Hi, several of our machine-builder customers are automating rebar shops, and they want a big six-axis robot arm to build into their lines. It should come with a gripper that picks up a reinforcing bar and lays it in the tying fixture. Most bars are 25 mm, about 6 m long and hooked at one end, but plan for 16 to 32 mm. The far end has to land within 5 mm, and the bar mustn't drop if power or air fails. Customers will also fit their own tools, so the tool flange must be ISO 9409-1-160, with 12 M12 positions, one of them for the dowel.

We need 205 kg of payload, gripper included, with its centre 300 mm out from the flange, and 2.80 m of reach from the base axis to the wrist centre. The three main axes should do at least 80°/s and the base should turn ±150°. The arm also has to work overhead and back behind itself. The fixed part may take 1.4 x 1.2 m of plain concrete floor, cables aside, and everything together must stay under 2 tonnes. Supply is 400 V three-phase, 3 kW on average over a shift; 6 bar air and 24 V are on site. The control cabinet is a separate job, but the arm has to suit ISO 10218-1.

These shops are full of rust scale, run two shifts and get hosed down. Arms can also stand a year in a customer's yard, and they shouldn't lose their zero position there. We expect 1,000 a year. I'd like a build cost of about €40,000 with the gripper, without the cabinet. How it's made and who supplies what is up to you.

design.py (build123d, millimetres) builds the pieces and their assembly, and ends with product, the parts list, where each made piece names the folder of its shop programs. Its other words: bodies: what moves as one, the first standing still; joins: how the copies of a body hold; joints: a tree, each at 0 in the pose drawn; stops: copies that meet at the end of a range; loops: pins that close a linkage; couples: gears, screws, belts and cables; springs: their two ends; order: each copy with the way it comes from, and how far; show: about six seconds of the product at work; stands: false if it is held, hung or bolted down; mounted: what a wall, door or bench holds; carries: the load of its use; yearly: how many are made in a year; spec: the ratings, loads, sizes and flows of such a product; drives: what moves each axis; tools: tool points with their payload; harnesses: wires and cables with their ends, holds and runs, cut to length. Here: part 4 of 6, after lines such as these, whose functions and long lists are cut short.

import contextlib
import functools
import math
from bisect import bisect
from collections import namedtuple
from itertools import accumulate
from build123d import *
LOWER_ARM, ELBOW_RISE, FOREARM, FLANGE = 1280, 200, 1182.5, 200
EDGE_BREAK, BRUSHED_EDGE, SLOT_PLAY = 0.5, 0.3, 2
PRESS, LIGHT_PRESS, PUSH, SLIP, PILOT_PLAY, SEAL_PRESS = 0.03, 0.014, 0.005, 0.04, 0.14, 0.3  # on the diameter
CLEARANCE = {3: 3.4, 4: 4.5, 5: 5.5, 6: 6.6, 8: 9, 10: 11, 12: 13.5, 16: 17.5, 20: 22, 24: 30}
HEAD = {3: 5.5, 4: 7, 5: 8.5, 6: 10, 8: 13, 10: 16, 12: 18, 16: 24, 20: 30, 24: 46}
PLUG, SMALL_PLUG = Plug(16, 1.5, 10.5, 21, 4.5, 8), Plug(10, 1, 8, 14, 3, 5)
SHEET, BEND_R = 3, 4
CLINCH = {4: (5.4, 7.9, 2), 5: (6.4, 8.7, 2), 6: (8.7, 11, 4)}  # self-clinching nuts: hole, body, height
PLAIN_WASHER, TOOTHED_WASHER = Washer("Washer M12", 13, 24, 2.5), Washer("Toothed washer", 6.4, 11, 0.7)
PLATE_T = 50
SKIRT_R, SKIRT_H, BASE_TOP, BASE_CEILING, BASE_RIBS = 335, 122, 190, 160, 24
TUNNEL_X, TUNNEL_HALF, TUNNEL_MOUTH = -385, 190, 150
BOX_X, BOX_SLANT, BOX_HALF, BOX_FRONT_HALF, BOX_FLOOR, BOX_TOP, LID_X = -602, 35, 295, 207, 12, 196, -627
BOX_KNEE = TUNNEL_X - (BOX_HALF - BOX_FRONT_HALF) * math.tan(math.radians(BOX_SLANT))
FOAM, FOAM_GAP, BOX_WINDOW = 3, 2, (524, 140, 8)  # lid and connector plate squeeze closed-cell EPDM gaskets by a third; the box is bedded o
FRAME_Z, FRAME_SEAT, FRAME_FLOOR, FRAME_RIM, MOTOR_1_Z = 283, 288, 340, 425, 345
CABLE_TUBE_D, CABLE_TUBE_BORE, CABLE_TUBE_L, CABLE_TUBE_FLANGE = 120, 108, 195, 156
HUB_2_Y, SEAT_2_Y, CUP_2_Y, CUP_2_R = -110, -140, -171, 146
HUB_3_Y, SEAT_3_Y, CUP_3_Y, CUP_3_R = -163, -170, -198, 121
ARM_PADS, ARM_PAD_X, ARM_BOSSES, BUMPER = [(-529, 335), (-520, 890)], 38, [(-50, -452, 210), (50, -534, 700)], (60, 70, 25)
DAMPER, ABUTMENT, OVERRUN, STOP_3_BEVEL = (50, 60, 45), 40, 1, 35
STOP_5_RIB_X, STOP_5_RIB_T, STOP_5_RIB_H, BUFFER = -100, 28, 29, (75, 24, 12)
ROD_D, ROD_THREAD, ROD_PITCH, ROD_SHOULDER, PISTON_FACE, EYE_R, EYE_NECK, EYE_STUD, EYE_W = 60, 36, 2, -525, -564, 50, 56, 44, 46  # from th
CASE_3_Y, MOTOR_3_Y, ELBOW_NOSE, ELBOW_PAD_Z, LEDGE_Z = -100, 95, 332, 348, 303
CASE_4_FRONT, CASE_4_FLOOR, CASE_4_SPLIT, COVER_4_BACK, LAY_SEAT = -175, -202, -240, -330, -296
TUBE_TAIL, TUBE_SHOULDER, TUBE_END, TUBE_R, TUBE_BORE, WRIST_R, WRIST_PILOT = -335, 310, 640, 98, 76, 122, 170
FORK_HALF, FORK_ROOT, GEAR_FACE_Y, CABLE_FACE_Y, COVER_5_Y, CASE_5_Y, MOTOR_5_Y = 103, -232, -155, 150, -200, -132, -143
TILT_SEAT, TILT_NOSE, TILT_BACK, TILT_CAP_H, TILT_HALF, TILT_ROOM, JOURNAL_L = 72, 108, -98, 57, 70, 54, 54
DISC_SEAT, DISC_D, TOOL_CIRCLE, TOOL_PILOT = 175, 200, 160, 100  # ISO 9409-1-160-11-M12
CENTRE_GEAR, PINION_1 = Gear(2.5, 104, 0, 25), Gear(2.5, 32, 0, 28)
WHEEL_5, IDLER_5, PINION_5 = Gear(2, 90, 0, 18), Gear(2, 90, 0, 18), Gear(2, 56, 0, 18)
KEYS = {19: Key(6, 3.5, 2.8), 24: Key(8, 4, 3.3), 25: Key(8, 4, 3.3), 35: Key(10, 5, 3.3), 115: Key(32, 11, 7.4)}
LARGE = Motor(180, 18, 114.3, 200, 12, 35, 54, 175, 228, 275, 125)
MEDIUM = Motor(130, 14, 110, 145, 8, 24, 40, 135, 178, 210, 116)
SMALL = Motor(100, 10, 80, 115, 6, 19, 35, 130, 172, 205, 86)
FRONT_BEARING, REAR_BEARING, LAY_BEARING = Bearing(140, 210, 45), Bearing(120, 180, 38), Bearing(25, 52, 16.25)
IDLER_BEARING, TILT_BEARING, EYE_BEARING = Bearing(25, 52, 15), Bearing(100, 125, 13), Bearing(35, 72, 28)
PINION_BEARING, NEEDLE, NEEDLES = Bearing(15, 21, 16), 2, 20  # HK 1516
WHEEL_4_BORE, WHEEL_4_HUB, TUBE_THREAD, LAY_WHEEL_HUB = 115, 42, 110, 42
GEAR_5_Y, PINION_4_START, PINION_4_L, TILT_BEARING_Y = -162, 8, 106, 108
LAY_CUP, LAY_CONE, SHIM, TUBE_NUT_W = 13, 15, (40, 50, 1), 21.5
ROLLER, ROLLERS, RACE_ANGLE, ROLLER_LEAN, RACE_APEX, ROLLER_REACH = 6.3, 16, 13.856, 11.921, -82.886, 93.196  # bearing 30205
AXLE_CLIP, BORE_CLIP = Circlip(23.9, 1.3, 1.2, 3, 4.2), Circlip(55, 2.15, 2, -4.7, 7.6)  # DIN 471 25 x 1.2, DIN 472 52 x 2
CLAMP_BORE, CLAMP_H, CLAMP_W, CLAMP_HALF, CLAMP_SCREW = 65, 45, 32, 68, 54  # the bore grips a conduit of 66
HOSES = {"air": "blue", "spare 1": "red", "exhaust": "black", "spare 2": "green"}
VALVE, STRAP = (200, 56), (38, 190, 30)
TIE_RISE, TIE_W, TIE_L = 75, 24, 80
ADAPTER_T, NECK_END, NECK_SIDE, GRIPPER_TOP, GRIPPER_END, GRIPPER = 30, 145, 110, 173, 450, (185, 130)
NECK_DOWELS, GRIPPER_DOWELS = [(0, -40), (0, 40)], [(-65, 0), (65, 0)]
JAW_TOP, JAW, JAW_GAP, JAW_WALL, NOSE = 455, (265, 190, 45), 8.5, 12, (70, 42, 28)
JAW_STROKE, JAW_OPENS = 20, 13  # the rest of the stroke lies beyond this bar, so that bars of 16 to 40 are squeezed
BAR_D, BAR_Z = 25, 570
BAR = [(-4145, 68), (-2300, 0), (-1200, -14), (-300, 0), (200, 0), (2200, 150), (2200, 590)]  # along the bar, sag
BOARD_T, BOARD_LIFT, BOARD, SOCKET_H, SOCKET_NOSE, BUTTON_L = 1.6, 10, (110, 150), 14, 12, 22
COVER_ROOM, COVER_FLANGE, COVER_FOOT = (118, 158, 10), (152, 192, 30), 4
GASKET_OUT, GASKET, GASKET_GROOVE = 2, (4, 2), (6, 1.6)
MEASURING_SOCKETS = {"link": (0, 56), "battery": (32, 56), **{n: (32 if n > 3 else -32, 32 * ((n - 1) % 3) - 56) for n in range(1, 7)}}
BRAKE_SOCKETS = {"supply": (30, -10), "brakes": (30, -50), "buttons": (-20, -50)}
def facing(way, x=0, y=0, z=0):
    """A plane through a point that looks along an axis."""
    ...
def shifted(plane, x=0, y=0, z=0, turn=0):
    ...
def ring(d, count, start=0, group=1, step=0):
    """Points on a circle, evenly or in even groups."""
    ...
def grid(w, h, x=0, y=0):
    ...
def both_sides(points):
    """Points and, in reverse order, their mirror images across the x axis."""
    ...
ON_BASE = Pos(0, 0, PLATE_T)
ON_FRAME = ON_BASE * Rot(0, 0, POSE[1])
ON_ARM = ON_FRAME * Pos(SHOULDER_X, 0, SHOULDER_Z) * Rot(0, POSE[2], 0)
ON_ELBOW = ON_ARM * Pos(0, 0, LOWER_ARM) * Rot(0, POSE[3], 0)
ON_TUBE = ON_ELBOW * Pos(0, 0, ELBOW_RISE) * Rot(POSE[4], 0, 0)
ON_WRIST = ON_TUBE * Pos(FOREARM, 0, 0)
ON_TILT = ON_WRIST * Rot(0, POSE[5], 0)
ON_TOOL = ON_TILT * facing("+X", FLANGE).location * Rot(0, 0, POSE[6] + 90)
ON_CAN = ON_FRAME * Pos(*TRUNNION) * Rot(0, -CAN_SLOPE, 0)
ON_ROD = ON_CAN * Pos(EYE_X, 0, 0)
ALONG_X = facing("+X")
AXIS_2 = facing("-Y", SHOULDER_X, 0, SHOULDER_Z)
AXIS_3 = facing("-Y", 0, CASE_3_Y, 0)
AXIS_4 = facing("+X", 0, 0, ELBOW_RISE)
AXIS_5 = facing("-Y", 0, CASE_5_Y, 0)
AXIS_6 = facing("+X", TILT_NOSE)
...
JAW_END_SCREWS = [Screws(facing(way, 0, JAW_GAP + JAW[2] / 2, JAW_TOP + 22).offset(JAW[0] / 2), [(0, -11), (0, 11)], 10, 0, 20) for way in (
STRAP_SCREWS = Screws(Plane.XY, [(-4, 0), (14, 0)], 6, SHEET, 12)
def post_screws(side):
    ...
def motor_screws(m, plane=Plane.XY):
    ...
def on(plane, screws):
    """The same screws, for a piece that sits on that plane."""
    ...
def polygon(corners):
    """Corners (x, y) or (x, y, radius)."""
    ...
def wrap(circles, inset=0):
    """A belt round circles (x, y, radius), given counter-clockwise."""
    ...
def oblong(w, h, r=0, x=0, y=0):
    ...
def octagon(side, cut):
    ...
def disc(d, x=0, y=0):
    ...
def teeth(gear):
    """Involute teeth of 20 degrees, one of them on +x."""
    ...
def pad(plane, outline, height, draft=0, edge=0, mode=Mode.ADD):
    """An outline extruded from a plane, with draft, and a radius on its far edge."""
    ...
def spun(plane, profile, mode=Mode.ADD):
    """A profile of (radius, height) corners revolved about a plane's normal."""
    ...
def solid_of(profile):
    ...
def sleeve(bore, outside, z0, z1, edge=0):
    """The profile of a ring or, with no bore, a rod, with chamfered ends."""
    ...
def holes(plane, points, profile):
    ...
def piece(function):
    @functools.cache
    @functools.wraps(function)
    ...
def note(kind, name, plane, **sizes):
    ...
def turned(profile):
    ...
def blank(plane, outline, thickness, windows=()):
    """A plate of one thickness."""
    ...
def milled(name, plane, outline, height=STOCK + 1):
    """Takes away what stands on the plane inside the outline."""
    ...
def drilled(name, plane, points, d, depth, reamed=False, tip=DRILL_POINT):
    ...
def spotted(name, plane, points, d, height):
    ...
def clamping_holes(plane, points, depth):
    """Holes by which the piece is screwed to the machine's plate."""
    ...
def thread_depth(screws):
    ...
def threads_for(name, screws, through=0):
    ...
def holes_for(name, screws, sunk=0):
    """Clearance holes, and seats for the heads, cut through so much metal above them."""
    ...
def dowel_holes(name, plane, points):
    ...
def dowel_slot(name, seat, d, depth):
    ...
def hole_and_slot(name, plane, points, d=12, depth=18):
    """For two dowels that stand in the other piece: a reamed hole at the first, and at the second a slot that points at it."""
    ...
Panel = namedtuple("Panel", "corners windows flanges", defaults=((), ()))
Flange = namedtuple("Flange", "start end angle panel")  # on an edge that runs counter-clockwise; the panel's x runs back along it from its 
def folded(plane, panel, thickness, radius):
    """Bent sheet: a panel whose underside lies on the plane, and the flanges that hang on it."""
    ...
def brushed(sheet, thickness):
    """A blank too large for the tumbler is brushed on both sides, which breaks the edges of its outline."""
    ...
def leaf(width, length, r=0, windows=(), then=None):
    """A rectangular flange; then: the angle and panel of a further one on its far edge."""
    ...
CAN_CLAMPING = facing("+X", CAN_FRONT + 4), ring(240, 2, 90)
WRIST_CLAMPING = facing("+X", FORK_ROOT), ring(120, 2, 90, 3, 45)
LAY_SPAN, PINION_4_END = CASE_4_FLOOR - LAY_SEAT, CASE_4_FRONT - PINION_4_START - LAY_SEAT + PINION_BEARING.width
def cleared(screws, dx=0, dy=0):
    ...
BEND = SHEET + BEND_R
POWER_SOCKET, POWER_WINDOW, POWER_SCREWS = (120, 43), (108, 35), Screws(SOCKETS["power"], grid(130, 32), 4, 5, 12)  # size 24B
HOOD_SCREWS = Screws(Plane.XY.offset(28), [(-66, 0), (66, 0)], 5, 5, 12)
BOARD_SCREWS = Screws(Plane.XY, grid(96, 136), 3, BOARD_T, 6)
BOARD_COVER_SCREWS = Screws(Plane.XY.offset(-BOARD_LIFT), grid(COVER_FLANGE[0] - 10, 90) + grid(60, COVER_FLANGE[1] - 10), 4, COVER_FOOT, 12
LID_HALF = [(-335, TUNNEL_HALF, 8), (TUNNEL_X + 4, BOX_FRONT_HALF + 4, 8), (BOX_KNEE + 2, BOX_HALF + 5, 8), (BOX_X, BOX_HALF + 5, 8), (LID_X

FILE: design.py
@piece
def make_lid_gasket():
    window = [(TUNNEL_X - 10, BOX_FRONT_HALF - 3, 4), (BOX_KNEE - 5, BOX_HALF - 10, 4), (PANEL_SCREWS.plane.origin.X + 10, BOX_HALF - 10, 4)]
    with BuildPart() as gasket:
        blank(LID_SCREWS.plane, polygon(both_sides(LID_HALF)), FOAM, [polygon(both_sides(window)), *cleared(LID_SCREWS), *cleared(LIP_SCREWS)])
    return gasket.part


@piece
def make_cable_bracket():
    foot = Panel([(-28, -TIE_W / 2, 3), (16, -TIE_W / 2), (16, TIE_W / 2), (-28, TIE_W / 2, 3)], cleared(TIE_SCREWS),
                 [Flange((16, -TIE_W / 2), (16, TIE_W / 2), 90, leaf(TIE_W, TIE_RISE - 2 * BEND, then=(-90, leaf(TIE_W, TIE_L - 16 - BEND - BEND_R, 5))))])
    with BuildPart() as bracket:
        folded(Plane.XY, foot, SHEET, BEND_R)
    return bracket.part


HOSE_ARM_SEAT, HOSE_ARM_FOOT, HOSE_ARM_STEP, HOSE_ARM_OUT, HOSE_ARM_L = AXIS_6.offset(CASE_6_SCREWS.grip), 92, 35, 190, 145
SADDLE_W, SADDLE_FACET, SADDLE_ANGLE, SADDLE_TIE = 70, 14, 25, 12  # the arm's end curves inward on about R37, so that the hoses can't kink at their tie when axis 6 winds them up


@piece
def make_hose_arm():
    """It steps out between the fork and the turning disc, and holds the gripper's hoses between axes 5 and 6."""
    half = [(HOSE_ARM_FOOT, TIE_W / 2), (HOSE_ARM_FOOT, 33, 5), (71, 33, 1), (74.5, 24), (78, 8)]
    length, left, right = HOSE_ARM_L - HOSE_ARM_STEP - BEND_R, (TIE_W - SADDLE_W) / 2, (TIE_W + SADDLE_W) / 2
    saddle = leaf(SADDLE_W, SADDLE_FACET, then=(SADDLE_ANGLE, leaf(SADDLE_W, SADDLE_FACET, then=(SADDLE_ANGLE, leaf(SADDLE_W, SADDLE_FACET + 2, 6)))))
    tip = Panel([(0, 0), (TIE_W, 0), (TIE_W, length - 70, 10), (right, length - 20, 10), (right, length), (left, length), (left, length - 20, 10), (0, length - 70, 10)],
                [oblong(4, 7, 1, TIE_W / 2 + x, length - SADDLE_TIE) for x in (-7, 7)], [Flange((right, length), (left, length), SADDLE_ANGLE, saddle)])
    step = leaf(TIE_W, HOSE_ARM_STEP - 2 * BEND, then=(-90, leaf(TIE_W, HOSE_ARM_OUT - HOSE_ARM_FOOT - 2 * BEND - BEND_R, then=(90, tip))))
    with BuildPart() as arm:
        folded(HOSE_ARM_SEAT, Panel(both_sides(half), cleared(HOSE_ARM_SCREWS), [Flange((HOSE_ARM_FOOT, -TIE_W / 2), half[0], 90, step)]), SHEET, BEND_R)
    return arm.part


CARRIER_T, CARRIER_BEND, CARRIER_STRAP = 5, 8, (-385, -305, 715)


@piece
def make_hose_carrier():
    x0, x1, top = CARRIER_STRAP
    side = [(-285, 482, 8), (-135, 482, 8), (-78, 590, 12), (12, 606, 8), (12, 754, 8), (-34, 754, 8), (-70, 672, 12), (-250, 672, 12), (x1, top - 14), (x1, top), (x0, top), (x0, top - 14), (-333, 600)]
    clamp = on(FRAME_CLAMP, CLAMP_SCREWS)
    strap = leaf(x1 - x0, 205, then=(-44, leaf(x1 - x0, 230, 8)))
    with BuildPart() as carrier:
        folded(POST_FACE, Panel(side, [*cleared(CARRIER_PLATE_SCREWS), *cleared(DOUBLER_SCREWS), disc(11, -293, 565), disc(9, -267, 500)], [Flange((x1, top), (x0, top), -46, strap)]), CARRIER_T, CARRIER_BEND)
        brushed(carrier, CARRIER_T)
        drilled("hose clamp screws", clamp.plane, clamp.points, CLEARANCE[clamp.size], CARRIER_T + 1)
    return carrier.part


@piece
def make_carrier_doubler():
    """It laps over the hose carrier's upper half, and stiffens it between the strap and the clamp's ear."""
    x0, x1, top = CARRIER_STRAP
    outline = polygon([(-331, 596, 3), (-76, 596, 3), (-76, 672, 3), (-250, 672, 12), (x1, top - 14, 3), (x0, top - 14, 3)])
    with BuildPart() as doubler:
        blank(POST_FACE.offset(CARRIER_T), outline, CARRIER_T, cleared(DOUBLER_SCREWS))
        brushed(doubler, CARRIER_T)
    return doubler.part


VALVE_SEAT = facing("+Y", -250, MOTOR_3_Y + VALVE_BRACKET_SCREWS.grip, -250)
VALVE_SCREWS = Screws(VALVE_SEAT, grid(36, 30), 5, 33, 45)

@piece
def make_valve_bracket():
    side = [(-104, 96, 6), (-32, 96, 6), (-52, 288, 8), (-440, 288, 4), (-440, 266, 4), (-360, 266, 4), (-362, 250, 4), (-396, 182, 4), (-380, 174, 4), (-361, 212, 4), (-112, 212, 10)]
    with BuildPart() as bracket:
        blank(VALVE_BRACKET_SCREWS.plane, polygon(side), VALVE_BRACKET_SCREWS.grip, cleared(VALVE_BRACKET_SCREWS) + cleared(VALVE_SCREWS, VALVE_SEAT.origin.X, -VALVE_SEAT.origin.Z))
        brushed(bracket, VALVE_BRACKET_SCREWS.grip)
    return bracket.part


@piece
def make_cable_strap():
    drop, length, width = STRAP
    foot = Panel(both_sides([(drop, width / 2), (-14, width / 2, 4)]), cleared(STRAP_SCREWS), [Flange((drop, -width / 2), (drop, width / 2), -90, leaf(width, length, 6))])
    with BuildPart() as strap:
        folded(Plane.XY, foot, SHEET, BEND_R)
    return strap.part


@piece
def make_cable_bridge():
    outline = [(70, 60, 4), (70, -40, 4), (150, -125, 4), (174, -125, 4), (174, -70, 6), (100, -30, 8), (100, 30, 8), (290, 30, 4),
               (290, 105, 4), (260, 105, 4), (260, 60, 4), (174, 60, 4), (174, 105, 4), (150, 105, 4), (150, 60, 4)]
    with BuildPart() as bridge:
        blank(BRIDGE_SCREWS.plane, polygon(outline), 4, cleared(BRIDGE_SCREWS))
    return bridge.part


# ================================================================ hose clamps and tool
def clamp_half(corners, split_at):
    """Half a clamp: its outer corners, closed by its part of the bore."""
    reach = math.sqrt((CLAMP_BORE / 2) ** 2 - (split_at - CLAMP_H) ** 2)
    way = math.copysign(1, split_at - CLAMP_H)
    outline = polygon([(way * reach, split_at), *corners, (-way * reach, split_at)])[:-1]
    outline.append((Vector(-way * reach, split_at), Vector(0, CLAMP_H + way * CLAMP_BORE / 2), Vector(way * reach, split_at)))
    blank(facing("-Y", y=CLAMP_W / 2), outline, CLAMP_W)


@piece
def make_clamp_saddle():
    with BuildPart() as saddle:
        clamp_half([(-CLAMP_HALF, CLAMP_H), (-CLAMP_HALF, 0, 6), (CLAMP_HALF, 0, 6), (CLAMP_HALF, CLAMP_H)], CLAMP_H - 1e-9)
        drilled("screws", facing("+Z", z=CLAMP_H), CLAMP_SCREWS.points, CLEARANCE[8], CLAMP_H + 0.5)
    return saddle.part


@piece
def make_clamp_cap():
    ear, top = CLAMP_SCREWS.grip + 4, CLAMP_H + CLAMP_BORE / 2 + 15
    with BuildPart() as cap:
        clamp_half([(CLAMP_HALF, CLAMP_H), (CLAMP_HALF, ear, 14), (28, top, 50), (-28, top, 50), (-CLAMP_HALF, ear, 14), (-CLAMP_HALF, CLAMP_H)], CLAMP_H + 1e-9)
        milled("groove in the crown", facing("+Z", z=top - 5), oblong(84, 12, 5), 6)
        holes_for("screws", CLAMP_SCREWS._replace(plane=Plane.XY.offset(CLAMP_H), grip=CLAMP_SCREWS.grip - CLAMP_H), 22)
    return cap.part


@piece
def make_tool_adapter():
    pilot, r = (TOOL_PILOT - SLIP) / 2, 94
    with BuildPart() as adapter:  # ISO 9409-1-160
        turned([(0, -6), (pilot - 1, -6), (pilot, -5), (pilot, 0), (r - 1, 0), (r, 1), (r, ADAPTER_T - 2), (r - 2, ADAPTER_T), (0, ADAPTER_T)])
        holes_for("flange screws", ADAPTER_SCREWS, ADAPTER_T - ADAPTER_SCREWS.grip)
        threads_for("neck screws", NECK_SCREWS)
        dowel_slot("dowel", shifted(NECK_SCREWS.plane, TOOL_CIRCLE / 2), 12, ADAPTER_T + 1)  # it points at the pilot
        dowel_holes("neck dowels", NECK_SCREWS.plane, NECK_DOWELS)
    return adapter.part


NECK_ENDS = facing("-Z", z=ADAPTER_T), facing("+Z", z=NECK_END)


@piece
def make_tool_neck():
    with BuildPart() as neck:
        pad(NECK_SCREWS.plane, oblong(NECK_SIDE, NECK_SIDE, 6), NECK_END - ADAPTER_T)
        drilled("screws", facing("+Z", z=NECK_END), NECK_SCREWS.points, CLEARANCE[12], NECK_END - ADAPTER_T + 2.5)
        hole_and_slot("adapter dowels", NECK_ENDS[0], NECK_DOWELS)
        dowel_holes("plate dowels", NECK_ENDS[1], NECK_DOWELS)
        threads_for("side screw", NECK_SIDE_SCREW)
        threads_for("tie mount screw", NECK_MOUNT)
    return neck.part


@piece
def make_gripper_plate():
    seat = NECK_SCREWS.plane.offset(NECK_SCREWS.grip - PLAIN_WASHER.thickness)
    with BuildPart() as plate:
        blank(facing("+Z", z=NECK_END), oblong(*GRIPPER, 6), GRIPPER_TOP - NECK_END)
        spotted("neck screws", seat, NECK_SCREWS.points, PLAIN_WASHER.outside + 2, GRIPPER_TOP - seat.origin.Z)
        drilled("neck screws", seat, NECK_SCREWS.points, CLEARANCE[NECK_SCREWS.size], seat.origin.Z - NECK_END + 0.5)
        hole_and_slot("neck dowels", facing("-Z", z=NECK_END), NECK_DOWELS)
        hole_and_slot("gripper dowels", facing("+Z", z=GRIPPER_TOP), GRIPPER_DOWELS)
        holes_for("gripper screws", GRIPPER_SCREWS, 11)
    return plate.part


JAW_VEE = BAR_D / math.sqrt(2)


@piece
def make_jaw():
    length, height, thickness = JAW
    face = facing("-Y", 0, JAW_GAP, JAW_TOP + height / 2)
    with BuildPart() as jaw:
        pad(face.offset(-thickness), oblong(length, height), thickness)
        clamping_holes(face, [(side * (length / 2 - 22), -height / 2 + 22) for side in (-1, 1)], thickness + 2)
        milled("seat of the base jaw", facing("-Y", 0, NOSE[2], JAW_TOP), oblong(NOSE[0] + 0.1, 2 * NOSE[1] + 22, 11), NOSE[2] - JAW_GAP)
        for x, z, size in ((0, 612, (240, 42)), (-84, 522, (72, 54)), (84, 522, (72, 54))):
            milled("pocket", facing("-Y", x, JAW_GAP + thickness - JAW_WALL, z), oblong(*size, 12), thickness - JAW_WALL)
        pad(facing("+X", -length / 2, 0, BAR_Z), polygon([(0, -JAW_VEE), (JAW_VEE, 0), (0, JAW_VEE)]), length, mode=Mode.SUBTRACT)
        note("vee", "groove for the bar", facing("-Y", 0, JAW_GAP, BAR_Z), length=length, depth=JAW_VEE - JAW_GAP)
        holes_for("jaw screws", JAW_SCREWS, JAW_GAP + thickness - NOSE[2] - JAW_SCREWS.grip)
        for joint in JAW_END_SCREWS:
            threads_for("end screws", joint)
    return jaw.part


def bare_board():
    with BuildPart() as board:
        pad(Plane.XY, oblong(*BOARD), BOARD_T)
        holes(Plane.XY, BOARD_SCREWS.points, sleeve(0, 3.2, 0, BOARD_T))
    return board.part


def make_measuring_board():
    return bare_board()


def make_brake_board():
    return bare_board()


COVER_H = BOARD_LIFT + BOARD_T + SOCKET_H


def round_the_board(by):
    return oblong(COVER_ROOM[0] + 2 * by, COVER_ROOM[1] + 2 * by, COVER_ROOM[2] + by)


def gasket_band(width, height):
    with BuildPart(mode=Mode.PRIVATE) as band:
        pad(Plane.XY, round_the_board(GASKET_OUT + width), height)
        pad(Plane.XY, round_the_board(GASKET_OUT), height, mode=Mode.SUBTRACT)
    return band.part


def cover_room():
    with BuildPart(mode=Mode.PRIVATE) as room:
        pad(Plane.XY, round_the_board(0), COVER_H, 1, 2)
    return room.part


def board_cover(sockets):
    with BuildPart() as cover:
        pad(Plane.XY, oblong(*COVER_FLANGE), COVER_FOOT, 1)
        pad(Plane.XY, round_the_board(SHEET), COVER_H + SHEET, 1, 2 + SHEET)
        fillet(cover.faces().filter_by(Plane.XY).sort_by(Axis.Z)[1].inner_wires()[0].edges(), SHEET / 2)
        add([cover_room(), gasket_band(*GASKET_GROOVE)], mode=Mode.SUBTRACT)
        holes(Plane.XY, BOARD_COVER_SCREWS.points, sleeve(0, CLEARANCE[BOARD_COVER_SCREWS.size], 0, COVER_FOOT))
        holes(Plane.XY.offset(COVER_H), sockets.values(), sleeve(0, 16.4, 0, SHEET))
    return cover.part


def make_measuring_cover():
    return board_cover(MEASURING_SOCKETS)


def make_brake_cover():
    return board_cover(BRAKE_SOCKETS)


def make_cover_gasket():
    return gasket_band(*GASKET)


# ================================================================ bought parts
@functools.cache
def round_part(*profile):
    with BuildPart() as part:
        spun(Plane.XY, profile)
    return part.part


def hexagon(across):
    return polygon(ring(across / math.cos(math.pi / 6), 6))


@functools.cache
def make_cap_screw(size, length):
    r, head = size / 2, HEAD[size] / 2
    with BuildPart() as screw:  # ISO 4762
        spun(Plane.XY, [(0, -length), (r - 0.6, -length), (r, 0.6 - length), (r, 0), (head, 0), (head, 0.9 * size), (0.88 * head, size), (0, size)])
        pad(Plane.XY.offset(0.45 * size), hexagon({3: 2.5, 4: 3, 5: 4, 6: 5, 8: 6, 10: 8, 12: 10, 16: 14, 20: 17}[size]), size, mode=Mode.SUBTRACT)
    return screw.part


def make_foot_bolt():
    with BuildPart() as bolt:  # ISO 4017
        pad(Plane.XY, hexagon(36), 15)
        spun(Plane.XY, [(0, 0), (18, 0), (21, 2.4), (21, 12.6), (18, 15), (0, 15)], Mode.INTERSECT)
        spun(Plane.XY, sleeve(0, FOOT_BOLTS.size, -FOOT_BOLTS.length, 1, 0.6))
    return bolt.part


def make_anchor():
    with BuildPart() as anchor:
        spun(Plane.XY, [(0, -PLATE_T), (10, -PLATE_T), (10, 0), (18.5, 0), (18.5, 3), (10, 3), (10, 32), (8, 34), (0, 34)])
        pad(Plane.XY.offset(3), hexagon(30), 18)
    return anchor.part


def make_oil_plug(p):
    r, collar = p.size / 2, p.collar / 2
    with BuildPart() as plug:
        spun(Plane.XY, [(0, -p.length), (r - 1, -p.length), (r, 1 - p.length), (r, 0), (collar, 0), (collar, p.head - 0.5), (collar - 0.5, p.head), (0, p.head)])
        pad(Plane.XY.offset(p.head + 0.5 - p.key), hexagon(p.key), p.key, mode=Mode.SUBTRACT)
    return plug.part


def make_piston_nut():
    with BuildPart() as nut:
        pad(Plane.XY, hexagon(55), 31)
        spun(Plane.XY, sleeve(0, ROD_THREAD, 0, 31), Mode.SUBTRACT)
    return nut.part


def make_tube_nut():
    with BuildPart() as nut:  # KMFE 22; it clamps wheel, rear cone and preload ring against the tube's shoulder
        spun(Plane.XY, [(TUBE_THREAD / 2, 0), (66, 0), (72.5, 4), (72.5, TUBE_NUT_W), (TUBE_THREAD / 2, TUBE_NUT_W)])
        with PolarLocations(72.5, 4):
            Box(10, 12, 2 * TUBE_NUT_W, mode=Mode.SUBTRACT)
    return nut.part


def make_lock_nut(size):
    across, body, height = {5: (8, 4.7, 6.2), 8: (13, 6.8, 9.2)}[size]
    with BuildPart() as nut:  # ISO 7040
        pad(Plane.XY, hexagon(across), body)
        spun(Plane.XY, [(0, body), (0.47 * across, body), (0.4 * across, height), (0, height)])
        spun(Plane.XY, sleeve(0, size, 0, height), Mode.SUBTRACT)
    return nut.part


def make_clinch_nut(size):
    hole, body, height = CLINCH[size]
    return round_part((size / 2, -0.9), (hole / 2, -0.9), (hole / 2, 0), (body / 2, 0), (body / 2, height), (size / 2, height))


def make_set_screw(size, length):
    with BuildPart() as screw:  # ISO 4026
        spun(Plane.XY, sleeve(0, size, -length, 0, 0.6))
        pad(facing("-Z"), hexagon(size / 2), size / 2, mode=Mode.SUBTRACT)
    return screw.part


def make_circlip(c):
    with BuildPart() as clip:
        spun(Plane.XY, sleeve(*sorted((c.groove, c.groove + 2 * c.width)), 0, c.thickness))
        pad(Plane.XY, oblong(c.gap, c.groove, 0, 0, -c.groove / 2), c.thickness, mode=Mode.SUBTRACT)
    return clip.part


def make_dowel(d, length):
    return round_part(*sleeve(0, d, 0, length, d / 10))


def make_key(shaft, length, form="A"):
    key = KEYS[shaft]
    with BuildPart() as bar:  # DIN 6885
        pad(Plane.XY, oblong(length, key.width, key.width / 2 * (form == "A")), math.floor(key.inside + key.outside))
    return bar.part


def make_o_ring(bore, cord=2.5):
    with BuildPart() as seal:
        Torus((bore + cord) / 2, cord / 2)
    return seal.part


def make_lip_seal(s):
    a, b = s.bore / 2, (s.outside + SEAL_PRESS) / 2
    return round_part((a + 1.5, 0), (b, 0), (b, s.width), (b - 1.5, s.width), (b - 1.5, 2), (a + 3, 2), (a + 3, s.width - 1), (a - 0.5, s.width - 1), (a - 0.5, s.width - 3))


def make_outer_ring(b):
    return round_part(*sleeve((b.bore + b.outside) / 2 + 0.1, b.outside + (LIGHT_PRESS if b in (IDLER_BEARING, TILT_BEARING) else PRESS), 0, b.width, 0.6))


def make_inner_ring(b):
    return round_part(*sleeve(b.bore, (b.bore + b.outside) / 2, 0, b.width, 0.6))


def make_layshaft_cup():
    slope, standing = math.tan(math.radians(RACE_ANGLE)), (Align.CENTER, Align.CENTER, Align.MIN)
    with BuildPart() as cup:
        Cylinder(LAY_BEARING.outside / 2, LAY_CUP, align=standing)
        fillet(cup.edges().filter_by(GeomType.CIRCLE).sort_by(Axis.Z)[0], 1)
        Cone(0.04 - RACE_APEX * slope, 0.04 + (LAY_CUP - RACE_APEX) * slope, LAY_CUP, align=standing, mode=Mode.SUBTRACT)
    return cup.part


def make_layshaft_cone():
    bore, back, taper, long = LAY_BEARING.bore / 2, LAY_BEARING.width, math.radians(RACE_ANGLE - ROLLER_LEAN), 0.68 * LAY_CONE
    low, high = back - 0.87 * LAY_CONE, back - 0.19 * LAY_CONE  # the raceway lies between two ribs
    r_low, r_high = ((z - RACE_APEX) * math.tan(math.radians(ROLLER_LEAN) - taper) + 0.05 for z in (low, high))
    cage, flare = (LAY_BEARING.bore + LAY_BEARING.outside) / 4 + 0.2 * ROLLER, 0.41 * LAY_CONE * math.tan(math.radians(ROLLER_LEAN))
    with BuildPart() as cone:
        with Locations((0, 0, (low + high) / 2)):
            Cone(cage - flare, cage + flare, 0.82 * LAY_CONE)
            Cone(cage - flare - 0.12 * ROLLER, cage + flare - 0.12 * ROLLER, 0.82 * LAY_CONE, mode=Mode.SUBTRACT)
        with Locations(*[Rot(0, 0, 360 * k / ROLLERS) * Pos(0, 0, RACE_APEX) * Rot(0, ROLLER_LEAN, 0) * Pos(0, 0, ROLLER_REACH) for k in range(ROLLERS)]):
            Cone((ROLLER_REACH - long / 2) * math.tan(taper), (ROLLER_REACH + long / 2) * math.tan(taper), long)
        spun(Plane.XY, [(bore, back - LAY_CONE), (r_low + 0.12 * ROLLER, back - LAY_CONE), (r_low + 0.12 * ROLLER, low), (r_low, low), (r_high, high),
                        (r_high + 0.35 * ROLLER, high), (r_high + 0.35 * ROLLER, back), (bore, back)])
        fillet(cone.edges().filter_by(GeomType.CIRCLE).group_by(Axis.Z)[-1].sort_by(SortBy.RADIUS)[0], 1)
    return cone.part


def make_needle_cup():
    lip, race, r, w = PINION_BEARING.bore / 2 + 0.4, PINION_BEARING.bore / 2 + NEEDLE, PINION_BEARING.outside / 2, PINION_BEARING.width
    return round_part((lip, 0), (r, 0, 0.8), (r, w, 0.8), (lip, w), (lip, w - 1), (race, w - 1), (race, 1), (lip, 1))


def make_needles():
    middle, w = (PINION_BEARING.bore + NEEDLE) / 2, PINION_BEARING.width
    with BuildPart() as needles:
        spun(Plane.XY, sleeve(2 * middle - 0.8, 2 * middle + 1, 1.1, w - 1.1))
        with Locations((0, 0, w / 2)), PolarLocations(middle, NEEDLES):
            Cylinder(NEEDLE / 2 - 0.01, w - 3.4)
    return needles.part


def make_damper():
    with BuildPart() as damper:
        pad(Plane.XY, oblong(*DAMPER[:2], 4), DAMPER[2], edge=3)
        holes(Plane.XY, DAMPER_SCREWS.points, [(0, 0), (5.5, 0), (5.5, DAMPER_SCREWS.grip), (9, DAMPER_SCREWS.grip), (9, DAMPER[2]), (0, DAMPER[2])])
    return damper.part


def make_wrist_buffer():
    with BuildPart() as buffer:
        pad(Plane.XY, oblong(*BUFFER[:2], 3), BUFFER[2], edge=1)
        plain_holes(BUFFER_SCREWS, Plane.XY, BUFFER[2])
    return buffer.part


# ---------------------------------------------------------------- servo motors: flange on z = 0, shaft toward -z
def plain_holes(screws, plane, sunk=0):
    r, head = CLEARANCE[screws.size] / 2, HEAD[screws.size] / 2 + 1
    holes(plane, screws.points, [(0, 0), (r, 0), (r, screws.grip), *([(head, screws.grip), (head, screws.grip + sunk)] if sunk else []), (0, screws.grip + sunk)])


def motor_sockets(m):
    """The mouths of the power and the resolver socket; the small motor has flying leads, which leave backward along two of its bevelled edges."""
    if m is LARGE:
        return [facing("+X", 92, y, m.brake + 22) for y in (-24, 24)]
    if m is MEDIUM:
        return [facing("+Z", 0, y, m.length + 6) for y in (-24, 24)]
    return [facing("+Z", 4 - m.side / 2, y, m.flange + 12) for y in (-30, 30)]


@functools.cache
def make_stator(m):
    bore, neck = 0.28 * m.side + 0.5, m.shaft / 2 + 2.55
    with BuildPart() as stator:
        pad(Plane.XY, oblong(m.side, m.side, 0.1 * m.side), m.flange)
        pad(Plane.XY, octagon(m.side - 2 * (m is not SMALL), 0.31 * m.side), m.stator)
        spun(Plane.XY, sleeve(0, m.pilot - 2 * SLIP, -5, 2, 0.8))
        spun(Plane.XY, [(0, -5), (neck, -5), (neck, 24), (bore, 24), (bore, m.stator), (0, m.stator)], Mode.SUBTRACT)
        spun(Plane.XY, sleeve(m.ring - 0.8, m.ring + 5.8, 0, 2), Mode.SUBTRACT)
        plain_holes(motor_screws(m), Plane.XY)
        if m is SMALL:
            for mouth in motor_sockets(m):
                spun(mouth, sleeve(0, 10, -12, 0))
    return stator.part


@functools.cache
def make_rotor(m):
    r, neck, core, key = (m.shaft + PRESS) / 2, m.shaft / 2 + 2.5, 0.28 * m.side, KEYS[m.shaft]
    shoulder = MOTOR_1_Z - GEARS_1.origin.Z if m is LARGE else PINION_4_START
    with BuildPart() as rotor:
        spun(Plane.XY, [(0, -m.reach), (r - 1, -m.reach), (r, 1 - m.reach), (r, -shoulder), (neck, -shoulder), (neck, 24.1), (core, 24.1), (core, m.stator - 0.1), (neck, m.stator - 0.1),
                        (neck, m.stator + 18), (1.2 * core, m.stator + 18), (1.2 * core, m.stator + 24), (neck, m.stator + 24), (neck, m.brake + 4), (17, m.brake + 4), (17, m.brake + 20), (0, m.brake + 20)])
        pad(shifted(facing("+X", r - key.inside, 0, 2 - m.reach + 12), turn=90), oblong(24, key.width, key.width / 2), math.floor(key.inside + key.outside))
    return rotor.part


@functools.cache
def make_brake(m):
    neck, disc_r = m.shaft / 2 + 2.55, 0.336 * m.side + 1
    with BuildPart() as brake:
        pad(Plane.XY.offset(m.stator), octagon(m.side - 6, 0.3 * m.side), m.brake - m.stator)
        spun(Plane.XY.offset(m.stator), [(0, 0), (neck, 0), (neck, 17.8), (disc_r, 17.8), (disc_r, 24.2), (neck + 1, 24.2), (neck + 1, 60), (0, 60)], Mode.SUBTRACT)
    return brake.part


@functools.cache
def make_resolver(m):
    with BuildPart() as cap:
        pad(Plane.XY.offset(m.brake), oblong(0.78 * m.side, 0.78 * m.side, 0.2 * m.side), m.length - m.brake, edge=6)
        spun(Plane.XY, sleeve(0, 42, m.brake, m.brake + 22), Mode.SUBTRACT)
        if m is not SMALL:
            for mouth, d in zip(motor_sockets(m), (26, 18)):
                spun(mouth, sleeve(0, d, -24 if m is LARGE else -8, 0, 1))
    return cap.part


# ---------------------------------------------------------------- cycloidal reducers: the case's seat on z = 0, the output toward +z, but on reducer 5 toward -z
def tapped_holes(screws, plane):
    holes(plane, screws.points, sleeve(0, screws.size, -thread_depth(screws), 0))


def crank_gears(z0, z1, sun, reach):
    """The three spur gears on the eccentric shafts, without their teeth."""
    r = (reach - sun / 2 - 0.5) / 2
    with PolarLocations(reach - r, 3, 90):
        add(solid_of(sleeve(0, min(2 * r, 1.7 * (reach - r)), z0, z1)))


def make_case_1():
    with BuildPart() as case:
        spun(Plane.XY, [(178.05, -38), (194, -38), (195 - SLIP, -37), (195 - SLIP, 0), (245, 0), (245, 54), (242, 57), (242, 60), (246, 62), (246, 90), (228, 90), (228, 79.9), (178.05, 79.9)])
        tapped_holes(CASE_1_SCREWS, facing("-Z"))
    return case.part


def make_carrier_1():
    top, bore = FRAME_SEAT - BASE_TOP, CABLE_TUBE_D / 2 + 0.1
    with BuildPart() as carrier:
        spun(Plane.XY, [(bore, -38), (178, -38), (178, 80), (226 - SLIP, 80), (226 - SLIP, top - 1), (225, top), (76.05, top), (76.05, 29.9), (bore + 1, 29.9), (bore, 27)])
        plain_holes(CARRIER_1_SCREWS, facing("-Z", z=top))
    return carrier.part


def make_centre_gear():
    with BuildPart() as gear:
        pad(Plane.XY.offset(1), teeth(CENTRE_GEAR), CENTRE_GEAR.width)
        spun(Plane.XY, sleeve(0, 152, 2, GEARS_1.origin.Z - BASE_TOP - 30))
        spun(Plane.XY, sleeve(0, 124, 0, 120), Mode.SUBTRACT)
    return gear.part


def make_case_2():
    with BuildPart() as case:
        spun(Plane.XY, [(145.05, -25), (164, -25), (165 - SLIP, -24), (165 - SLIP, 0), (204, 0), (204, 38), (202, 40), (172, 40), (172, 92), (160, 106), (145.05, 106)])
        plain_holes(CASE_2_SCREWS, Plane.XY)
    return case.part


def make_case_3():
    with BuildPart() as case:
        spun(Plane.XY, [(115.05, -20), (129, -20), (130 - SLIP, -19), (130 - SLIP, 0), (159, 0), (159, 25), (158, 26), (134, 26), (134, 57), (131, 60), (115.05, 60)])
        plain_holes(CASE_3_SCREWS, Plane.XY)
    return case.part


def solid_carrier(d, back, face, sun, reach, screws):
    with BuildPart() as carrier:
        spun(Plane.XY, sleeve(0, d - 2 * SLIP, back, face, 1))
        crank_gears(back - 14, back, sun, reach)
        tapped_holes(screws, Plane.XY.offset(face))
    return carrier.part


def make_carrier_2():
    return solid_carrier(290, -12, -SEAT_2_Y, 30, 128, CARRIER_2_SCREWS)


def make_carrier_3():
    return solid_carrier(230, -18, CASE_3_Y - SEAT_3_Y, 26, 98, CARRIER_3_SCREWS)


def input_gear(m, sun, length):
    """A reducer's input gear, from the motor's flange toward -z."""
    start, key, hub = MOTOR_1_Z - GEARS_1.origin.Z if m is LARGE else PINION_4_START, KEYS[m.shaft], 0.8 * m.shaft
    with BuildPart() as gear:
        spun(Plane.XY, [(0, -length), (sun / 2, -length), (sun / 2, -m.reach - 10), (hub, -m.reach - 5), (hub, -start), (m.shaft / 2, -start), (m.shaft / 2, -m.reach - 1), (0, -m.reach - 1)])
        pad(Plane.XY.offset(-m.reach), oblong(2 * key.outside, key.width, 0, m.shaft / 2), m.reach, mode=Mode.SUBTRACT)
    return gear.part


def make_case_5():
    with BuildPart() as case:
        spun(Plane.XY, [(80.05, -28), (96, -28), (97 - SLIP, -27), (97 - SLIP, 0), (117, 0), (117, 17), (80.05, 17)])
        plain_holes(CASE_5_SCREWS, Plane.XY)
    return case.part


def make_carrier_5():
    face = CASE_5_Y + TILT_SEAT
    with BuildPart() as carrier:
        spun(Plane.XY, [(0, face), (79, face), (80 - SLIP, face + 1), (80 - SLIP, 17), (16.05, 17), (16.05, 10.05), (26.05, 10.05), (26.05, -5.05), (16.05, -5.05), (16.05, -40.1), (0, -40.1)])
        plain_holes(CARRIER_5_SCREWS, Plane.XY.offset(face), 13)
    return carrier.part


def make_input_shaft_5():
    """Its end is 25 h5 with a fitted key: the wheel is pushed on by hand, so that no press bears on the reducer's bearings, and a circlip keeps it."""
    r, key, end = (25 - PUSH) / 2, KEYS[25], WHEEL_5.width + 3.5
    with BuildPart() as shaft:
        spun(Plane.XY, [(0, -70), (16, -70), (16, -35), (26, -35), (26, -20), (16, -20), (16, 0), (r, 0), (r, end - EDGE_BREAK), (r - EDGE_BREAK, end), (0, end)])
        spun(Plane.XY, sleeve(AXLE_CLIP.groove, 30, WHEEL_5.width, WHEEL_5.width + AXLE_CLIP.slot), Mode.SUBTRACT)
        pad(shifted(facing("+X", r - key.inside, 0, 9), turn=90), oblong(16, key.width, key.width / 2), 7)
    return shaft.part


def make_case_6():
    with BuildPart() as case:
        spun(Plane.XY, [(40, -20), (74, -20), (75 - SLIP, -19), (75 - SLIP, 0), (95, 0), (95, 21), (77, 21), (77, 62), (64.05, 62), (64.05, 18), (40, 18)])
        plain_holes(CASE_6_SCREWS, Plane.XY)
        tapped_holes(motor_screws(SMALL), facing("-Z", z=-20))
        for seat in PLUGS_6:
            spun(seat, sleeve(0, SMALL_PLUG.collar + 2, 0, 2), Mode.SUBTRACT)
            spun(seat, sleeve(0, SMALL_PLUG.size, -PORT_6_L, 0), Mode.SUBTRACT)
    return case.part


def make_carrier_6():
    return solid_carrier(128, 40, DISC_SEAT - TILT_NOSE, 16, 60, DISC_SCREWS)


# ---------------------------------------------------------------- gripper, bar, valve and connectors
SLIDE_Z, SLIDE_L = GRIPPER_END - 62, 40
AIR_PORTS = [facing("-X", -GRIPPER[0] / 2 - 34, y, 350) for y in (-20, 20)]
GRIPPER_MOUNT = MOUNT_SCREWS._replace(plane=shifted(facing("-X", -GRIPPER[0] / 2 - 34, 0, 254), turn=-90))


def make_gripper():
    with BuildPart() as body:
        pad(Plane.XY.offset(GRIPPER_TOP), oblong(*GRIPPER, 5), GRIPPER_END - GRIPPER_TOP)
        pad(facing("-X", -GRIPPER[0] / 2, 0, 335), oblong(84, 220, 4), 34, edge=2)  # port block
        pad(Plane.XY.offset(SLIDE_Z), oblong(NOSE[0] + 0.1, GRIPPER[1]), 70, mode=Mode.SUBTRACT)
        for side in (-1, 1):
            pad(Plane.XY.offset(SLIDE_Z), oblong(NOSE[0] + 24.1, SLIDE_L + JAW_STROKE, 0, 0, side * (2 + (SLIDE_L + JAW_STROKE) / 2)), 24.1, mode=Mode.SUBTRACT)
            spun(facing("-Y" if side < 0 else "+Y", 0, side * GRIPPER[1] / 2, 340), sleeve(0, 26, 0, 8, 1))
            pad(facing("-Y" if side < 0 else "+Y", -42, side * GRIPPER[1] / 2, 340), hexagon(14), 5)
        for joint in (GRIPPER_SCREWS, GRIPPER_MOUNT):
            tapped_holes(joint, joint.plane)
        holes(GRIPPER_SCREWS.plane, GRIPPER_DOWELS, sleeve(0, 12, -18, 0))
    return body.part


def make_base_jaw():
    inner = 2 + JAW_STROKE - JAW_OPENS
    with BuildPart() as slide:
        pad(Plane.XY.offset(SLIDE_Z + 0.05), oblong(NOSE[0] + 24, SLIDE_L, 0, 0, inner + SLIDE_L / 2), 24)
        pad(Plane.XY.offset(SLIDE_Z + 0.05), oblong(NOSE[0], 54, 0, 0, inner + 27), JAW_TOP - SLIDE_Z - 0.05)
        pad(Plane.XY.offset(JAW_TOP), oblong(NOSE[0], NOSE[2] - inner, 0, 0, (NOSE[2] + inner) / 2), NOSE[1])
        tapped_holes(JAW_SCREWS, JAW_SCREWS.plane)
    return slide.part


def make_bar():
    radii = [0, *[4000] * (len(BAR) - 5), 1000, 1000, 110, 0]
    line = polygon([(*p, r) for p, r in zip(BAR, radii)])[:-1]
    path = Plane.XZ * Wire([Edge.make_line(a, b) if m is None else Edge.make_three_point_arc(a, m, b) for a, m, b in line])
    with BuildPart() as bar:
        with BuildSketch(Plane(path @ 0, z_dir=path % 0)):
            Circle(BAR_D / 2)
        sweep(path=path)
    return bar.part


VALVE_INLETS = {line: facing("-Y", x, -VALVE[1] / 2, 17) for line, x in zip((*HOSES, "tool", "bus"), (82, 50, 18, -14, -55, -82))}
VALVE_OUTLETS = [facing("+Y", x, VALVE[1] / 2, 15) for x in (88, 70)]


def make_valve():
    with BuildPart() as valve:
        pad(Plane.XY, oblong(*VALVE, 4), VALVE_SCREWS.grip, edge=2)
        plain_holes(VALVE_SCREWS, Plane.XY)
    return valve.part


def make_power_socket():
    with BuildPart() as socket:
        pad(Plane.XY, oblong(140, POWER_SOCKET[1], 3), POWER_SCREWS.grip)
        pad(Plane.XY, oblong(*POWER_SOCKET, 8), 28)
        pad(facing("-Z"), oblong(POWER_WINDOW[0] - 1, POWER_WINDOW[1] - 1, 4), 14)
        pad(Plane.XY, oblong(146, 14, 7), 28)
        plain_holes(POWER_SCREWS, Plane.XY)
        tapped_holes(HOOD_SCREWS, HOOD_SCREWS.plane)
    return socket.part


def make_power_plug():
    with BuildPart() as hood:
        pad(Plane.XY.offset(28), oblong(*POWER_SOCKET, 8), 66, 3, 3)
        spun(Plane.XY, sleeve(0, 38, 90, 120, 3))
        pad(HOOD_SCREWS.plane, oblong(146, 14, 7), HOOD_SCREWS.grip)
        plain_holes(HOOD_SCREWS, HOOD_SCREWS.plane)
    return hood.part


def make_panel_socket(d):
    r = d / 2
    return round_part((0, -16), (r, -16), (r, 0), (r + 4, 0), (r + 4, 5), (r - 1, 5), (r - 1, 20), (0, 20))


def make_panel_nut(d):
    with BuildPart() as nut:
        pad(Plane.XY.offset(-SHEET - 4), hexagon(d + 5), 4)
        spun(Plane.XY, sleeve(0, d, -10, 0), Mode.SUBTRACT)
    return nut.part


def make_board_socket():
    return round_part((0, 0), (10, 0), (10, SOCKET_H), (8, SOCKET_H), (8, SOCKET_H + 9), (7, SOCKET_H + 9), (7, SOCKET_H + SOCKET_NOSE), (0, SOCKET_H + SOCKET_NOSE))


def make_button():
    return round_part((0, -BUTTON_L), (8, -BUTTON_L), (8, 0), (11, 0), (11, 7), (10, 8), (7.5, 8), (7.5, 2), (7, 2), (7, 5, 1), (0, 5))  # a collar guards it


LAMP_LEAD = facing("+Y", 17, -66, 10)


def make_signal_lamp():
    with BuildPart() as lamp:  # it burns while the motors are on; its stand is screwed into blind holes, and the gearbox behind stays shut
        for x, y in LAMP_SCREWS.points:
            pad(Plane.XY, wrap([(x, y, 3), (0, -70, 3)]), LAMP_SCREWS.grip)
            pad(Plane.XY, disc(14, x, y), LAMP_SCREWS.grip)
        pad(Plane.XY, oblong(14, 30, 3, 0, -76), 6)
        spun(facing("-Y", z=10), [(0, 64), (6, 64), (8, 68), (8, 95), (10, 97), (10, 132), (7, 134), (7, 145, 4), (0, 145)])
        pad(LAMP_LEAD.offset(-22), oblong(20, 10, 3, -5), 12)
        spun(LAMP_LEAD, sleeve(0, 8, -12, 0))
        plain_holes(LAMP_SCREWS, Plane.XY)
    return lamp.part


def make_bumper():
    with BuildPart() as bumper:
        pad(Plane.XY, oblong(*BUMPER[:2], 10), BUMPER[2], 4, 5)
        plain_holes(BUMPER_SCREWS, Plane.XY, BUMPER[2])
    return bumper.part


def make_tie_mount():
    with BuildPart() as mount:
        pad(Plane.XY, oblong(32, 14, 3, -9), MOUNT_SCREWS.grip)
        pad(Plane.XY, oblong(16, 8, 0, -16), 8)
        pad(Plane.XY.offset(MOUNT_SCREWS.grip), oblong(8, 8, 0, -16), 3, mode=Mode.SUBTRACT)
        plain_holes(MOUNT_SCREWS, Plane.XY)
    return mount.part


def make_gland():
    return round_part((9, -14, 2), (12.5, -14), (12.5, 0), (17, 0), (17, 8), (15, 10), (15, 14), (19, 24), (17, 24), (9, 14, 12))


BATTERY_SEAT = facing("+Z", -412, 110, BOX_FLOOR + SHEET)
BATTERY_SCREWS = Screws(BATTERY_SEAT, [(0, -42), (0, 42)], 5, 3, 8)


def make_battery():
    with BuildPart() as pack:
        pad(Plane.XY, oblong(36, 96, 5), 3)
        pad(Plane.XY, oblong(36, 70, 5), 38, edge=3)
        plain_holes(BATTERY_SCREWS, Plane.XY)
    return pack.part


# ================================================================ assembly
def at(link, plane):
    return link * plane.location


def spot(link, x=0, y=0, z=0):
    return [round(v, 4) for v in (link * Pos(x, y, z)).position]


def way(link, x=0, y=0, z=1):
    return [round(v, 7) for v in (link * Pos(x, y, z)).position - link.position]

MOTOR_AT = {axis: at(link, seat) for axis, (_, link, seat) in MOTORS.items()}
PINION_AT = {axis: at(MOTORS[axis][1], plane) for axis, plane in PINIONS.items()}
ROTOR_AT = MOTOR_AT | {axis: at(MOTORS[axis][1], Plane(MOTORS[axis][2].origin, plane.x_dir, MOTORS[axis][2].z_dir)) for axis, plane in PINIONS.items()}
CASE_AT = {1: ON_BASE * Pos(0, 0, BASE_TOP), 2: at(ON_FRAME, AXIS_2), 3: at(ON_ELBOW, AXIS_3), 5: at(ON_WRIST, AXIS_5), 6: at(ON_TILT, AXIS_6)}
CARRIER_AT = {1: ON_FRAME * Pos(0, 0, BASE_TOP), 2: at(ON_ARM, facing("-Y")), 3: at(ON_ARM, shifted(AXIS_3, 0, LOWER_ARM)), 5: at(ON_TILT, AXIS_5), 6: ON_TOOL * Pos(0, 0, TILT_NOSE - FLANGE)}
TUBE_AXIS, NOSE_AXIS, LAY_AXIS, IDLER_AXIS = at(ON_TUBE, ALONG_X), at(ON_ELBOW, AXIS_4), at(ON_ELBOW, LAYSHAFT), at(ON_WRIST, IDLER)
ROD_AXIS, GUIDE_AXIS, EYE_AXIS = at(ON_ROD, ALONG_X), at(ON_CAN, GUIDE_SCREWS.plane), at(ON_ARM, CRANK)
FLIP, JOURNAL_AT = Rot(180, 0, 0), at(ON_TILT, JOURNAL_SCREWS.plane)
BEARING_AT = {"front": TUBE_AXIS * Pos(0, 0, TUBE_SHOULDER - FRONT_BEARING.width), "rear": TUBE_AXIS * Pos(0, 0, CASE_4_FLOOR),
              "tilt": at(ON_WRIST, facing("+Y", y=TILT_BEARING_Y)), "eye": EYE_AXIS * Pos(0, 0, -EYE_BEARING.width / 2),
              "pinion": at(ON_ELBOW, PINION_SEAT.offset(-PINION_BEARING.width - 1))}
LAY_BEARINGS = [LAY_AXIS * Pos(0, 0, -LAY_BEARING.width), LAY_AXIS * Pos(0, 0, LAY_SPAN + LAY_BEARING.width) * FLIP]
JAWS = [ON_TOOL, ON_TOOL * Rot(0, 0, 180)]
BRACKETS = [at(ON_FRAME, seat) for seat in BRACKET_SEATS]
DAMPERS = [*(at(ON_FRAME, seat) for seat in DAMPERS_2), *(at(ON_ELBOW, seat) for seat in DAMPERS_3)]
BUFFERS = [at(ON_WRIST, seat) for seat in BUFFER_SEATS]
TIES = [*(at(ON_BASE, seat) for seat in BOX_TIES), *(at(ON_FRAME, seat) for seat in FRAME_TIES), *(at(ON_ARM, seat) for seat in ARM_TIES), at(ON_FRAME, POST_TIE), at(at(ON_TUBE, HATCH), HATCH_TIE),
        at(ON_FRAME, UPRIGHT_TIE)]
PLUGS = [*(at(ON_FRAME, seat) for seat in PLUGS_FRAME), *(at(ON_ELBOW, seat) for seat in PLUGS_ELBOW + PLUGS_4), *(at(ON_WRIST, seat) for seat in PLUGS_5)]
SMALL_PLUGS = [at(CASE_AT[6], seat) for seat in PLUGS_6]
MOUNTS = [at(ON_WRIST, MOUNT_SCREWS.plane), at(ON_TOOL, GRIPPER_MOUNT.plane), at(JOURNAL_AT, JOURNAL_MOUNT.plane), at(ON_ELBOW, LAMP_MOUNT.plane),
          *(at(ON_WRIST, mount.plane) for mount in COVER_MOUNTS), at(ON_TOOL, NECK_MOUNT.plane)]
BLANKS = [at(link, plane) * Pos(*p, -sunk) for link, (plane, points), sunk in ((ON_CAN, CAN_CLAMPING, 2), (ON_WRIST, WRIST_CLAMPING, 0.5)) for p in points]
BOARDS = [at(ON_BASE, seat) for seat in BOARD_SEATS]
SOCKET_AT = {name: at(ON_BASE, seat) for name, seat in SOCKETS.items()}
BUTTON_AT, COVERS = [at(ON_BASE, seat) for seat in BUTTONS], [at(board, BOARD_COVER_SCREWS.plane) for board in BOARDS]
ON_BOARD = {name: board * Pos(*p, BOARD_T) for board, sockets in zip(BOARDS, (MEASURING_SOCKETS, BRAKE_SOCKETS)) for name, p in sockets.items()}
BOARD_SOCKETS = {"Resolver socket": list(MOTORS), "Board socket": ["link", "brakes", "buttons"], "Supply socket": ["battery", "supply"]}

SCREWED = {  # joint: body, place, screws
    "case 1": ("base", ON_BASE, CASE_1_SCREWS), "box": ("base", ON_BASE, BOX_SCREWS), "lid": ("base", ON_BASE, LID_SCREWS), "lip": ("base", ON_BASE, LIP_SCREWS),
    "power socket": ("base", ON_BASE, POWER_SCREWS), "panel": ("base", ON_BASE, PANEL_SCREWS), "earth": ("base", ON_BASE, EARTH_SCREWS),
    "hood": ("base", SOCKET_AT["power"], HOOD_SCREWS), "battery": ("base", ON_BASE, BATTERY_SCREWS), "panel earth": ("base", ON_BASE, PANEL_EARTH_SCREWS),
    "carrier 1": ("frame", ON_FRAME, CARRIER_1_SCREWS), "cable tube": ("frame", ON_FRAME, CABLE_TUBE_SCREWS), "case 2": ("frame", ON_FRAME, CASE_2_SCREWS),
    "upright": ("frame", ON_FRAME, UPRIGHT_SCREWS), "toe": ("frame", ON_FRAME, TOE_SCREWS), "right post": ("frame", ON_FRAME, post_screws(-1)), "left post": ("frame", ON_FRAME, post_screws(1)),
    "hose carrier": ("frame", ON_FRAME, CARRIER_PLATE_SCREWS), "doubler": ("frame", ON_FRAME, DOUBLER_SCREWS),
    "carrier 2": ("lower arm", ON_ARM, CARRIER_2_SCREWS), "carrier 3": ("lower arm", ON_ARM, CARRIER_3_SCREWS), "eye pin": ("lower arm", ON_ARM, PIN_SCREWS),
    "bumper": ("lower arm", ON_ARM, BUMPER_SCREWS),
    "rear plate": ("balancer", ON_CAN, REAR_PLATE_SCREWS), "rear cap": ("balancer", ON_CAN, REAR_CAP_SCREWS), "guide": ("balancer", ON_CAN, GUIDE_SCREWS),
    "case 3": ("elbow", ON_ELBOW, CASE_3_SCREWS), "gear case": ("elbow", ON_ELBOW, GEAR_CASE_SCREWS), "gear cover": ("elbow", ON_ELBOW, COVER_4_SCREWS), "cable cap": ("elbow", ON_ELBOW, CAP_SCREWS),
    "valve bracket": ("elbow", ON_ELBOW, VALVE_BRACKET_SCREWS), "valve": ("elbow", ON_ELBOW, VALVE_SCREWS), "bridge": ("elbow", ON_ELBOW, BRIDGE_SCREWS), "liner": ("elbow", ON_ELBOW, LINER_SCREWS),
    "hatch": ("forearm", ON_TUBE, HATCH_SCREWS), "wrist": ("forearm", ON_TUBE, WRIST_SCREWS), "case 5": ("forearm", ON_WRIST, CASE_5_SCREWS),
    "wrist cover": ("forearm", ON_WRIST, COVER_5_SCREWS), "cable cover": ("forearm", ON_WRIST, CABLE_COVER_SCREWS), "motor plate": ("forearm", ON_WRIST, MOTOR_PLATE_SCREWS),
    "carrier 5": ("tilt", ON_TILT, CARRIER_5_SCREWS), "journal": ("tilt", ON_TILT, JOURNAL_SCREWS), "motor cap": ("tilt", ON_TILT, TILT_CAP_SCREWS),
    "case 6": ("tilt", ON_TILT, CASE_6_SCREWS._replace(points=CASE_6_SCREWS.points[2:])), "hose arm": ("tilt", ON_TILT, HOSE_ARM_SCREWS),
    "disc": ("tool", ON_TOOL, DISC_SCREWS), "adapter": ("tool", ON_TOOL, ADAPTER_SCREWS), "neck": ("tool", ON_TOOL, NECK_SCREWS), "gripper": ("tool", ON_TOOL, GRIPPER_SCREWS),
    **{f"motor {n}": (body, MOTOR_AT[n], motor_screws(MOTORS[n][0])) for n, body in enumerate(("frame", "frame", "elbow", "elbow", "forearm", "tilt"), 1)},
    **{f"board {n}": ("base", place, BOARD_SCREWS) for n, place in enumerate(BOARDS, 1)},
    **{f"board cover {n}": ("base", place, BOARD_COVER_SCREWS) for n, place in enumerate(BOARDS, 1)},
    **{f"trunnion {n}": ("frame", place, TRUNNION_SCREWS) for n, place in enumerate(BRACKETS, 1)},
    **{f"damper {n}": (body, DAMPERS[n - 1], DAMPER_SCREWS) for n, body in enumerate(("frame", "frame", "elbow", "elbow"), 1)},
    "clamp 1": ("frame", CLAMP_SEATS[0], CLAMP_SCREWS._replace(length=80)),
    **{f"clamp {n}": (body, CLAMP_SEATS[n - 1], CLAMP_SCREWS) for n, body in enumerate(("lower arm", "lower arm", "elbow"), 2)},
    **{f"tie {n}": (body, TIES[n - 1], TIE_SCREWS) for n, body in enumerate(("base", "base", "frame", "lower arm", "lower arm", "frame"), 1)},
    "tie mount 1": ("forearm", ON_WRIST, MOUNT_SCREWS), "tie mount 2": ("tool", ON_TOOL, GRIPPER_MOUNT), "tie mount 3": ("tilt", JOURNAL_AT, JOURNAL_MOUNT),
    "lamp": ("elbow", ON_ELBOW, LAMP_SCREWS), "tie mount 4": ("elbow", ON_ELBOW, LAMP_MOUNT), **{f"tie mount {n}": ("forearm", ON_WRIST, mount) for n, mount in enumerate(COVER_MOUNTS, 5)},
    "tie mount 7": ("tool", ON_TOOL, NECK_MOUNT), "tie 8": ("frame", TIES[7], TIE_SCREWS),
    "neck side": ("tool", ON_TOOL, NECK_SIDE_SCREW), **{f"jaw {n} end {k}": (f"jaw {n}", place, joint) for n, place in enumerate(JAWS, 1) for k, joint in enumerate(JAW_END_SCREWS, 1)},
    "tie 7": ("forearm", TIES[6], TIE_SCREWS._replace(length=10)), "strap": ("elbow", at(ON_ELBOW, STRAP_SEAT), STRAP_SCREWS),
    **{f"buffer {n}": ("forearm", place, BUFFER_SCREWS) for n, place in enumerate(BUFFERS, 1)},
    **{f"jaw {n}": (f"jaw {n}", place, JAW_SCREWS) for n, place in enumerate(JAWS, 1)}}
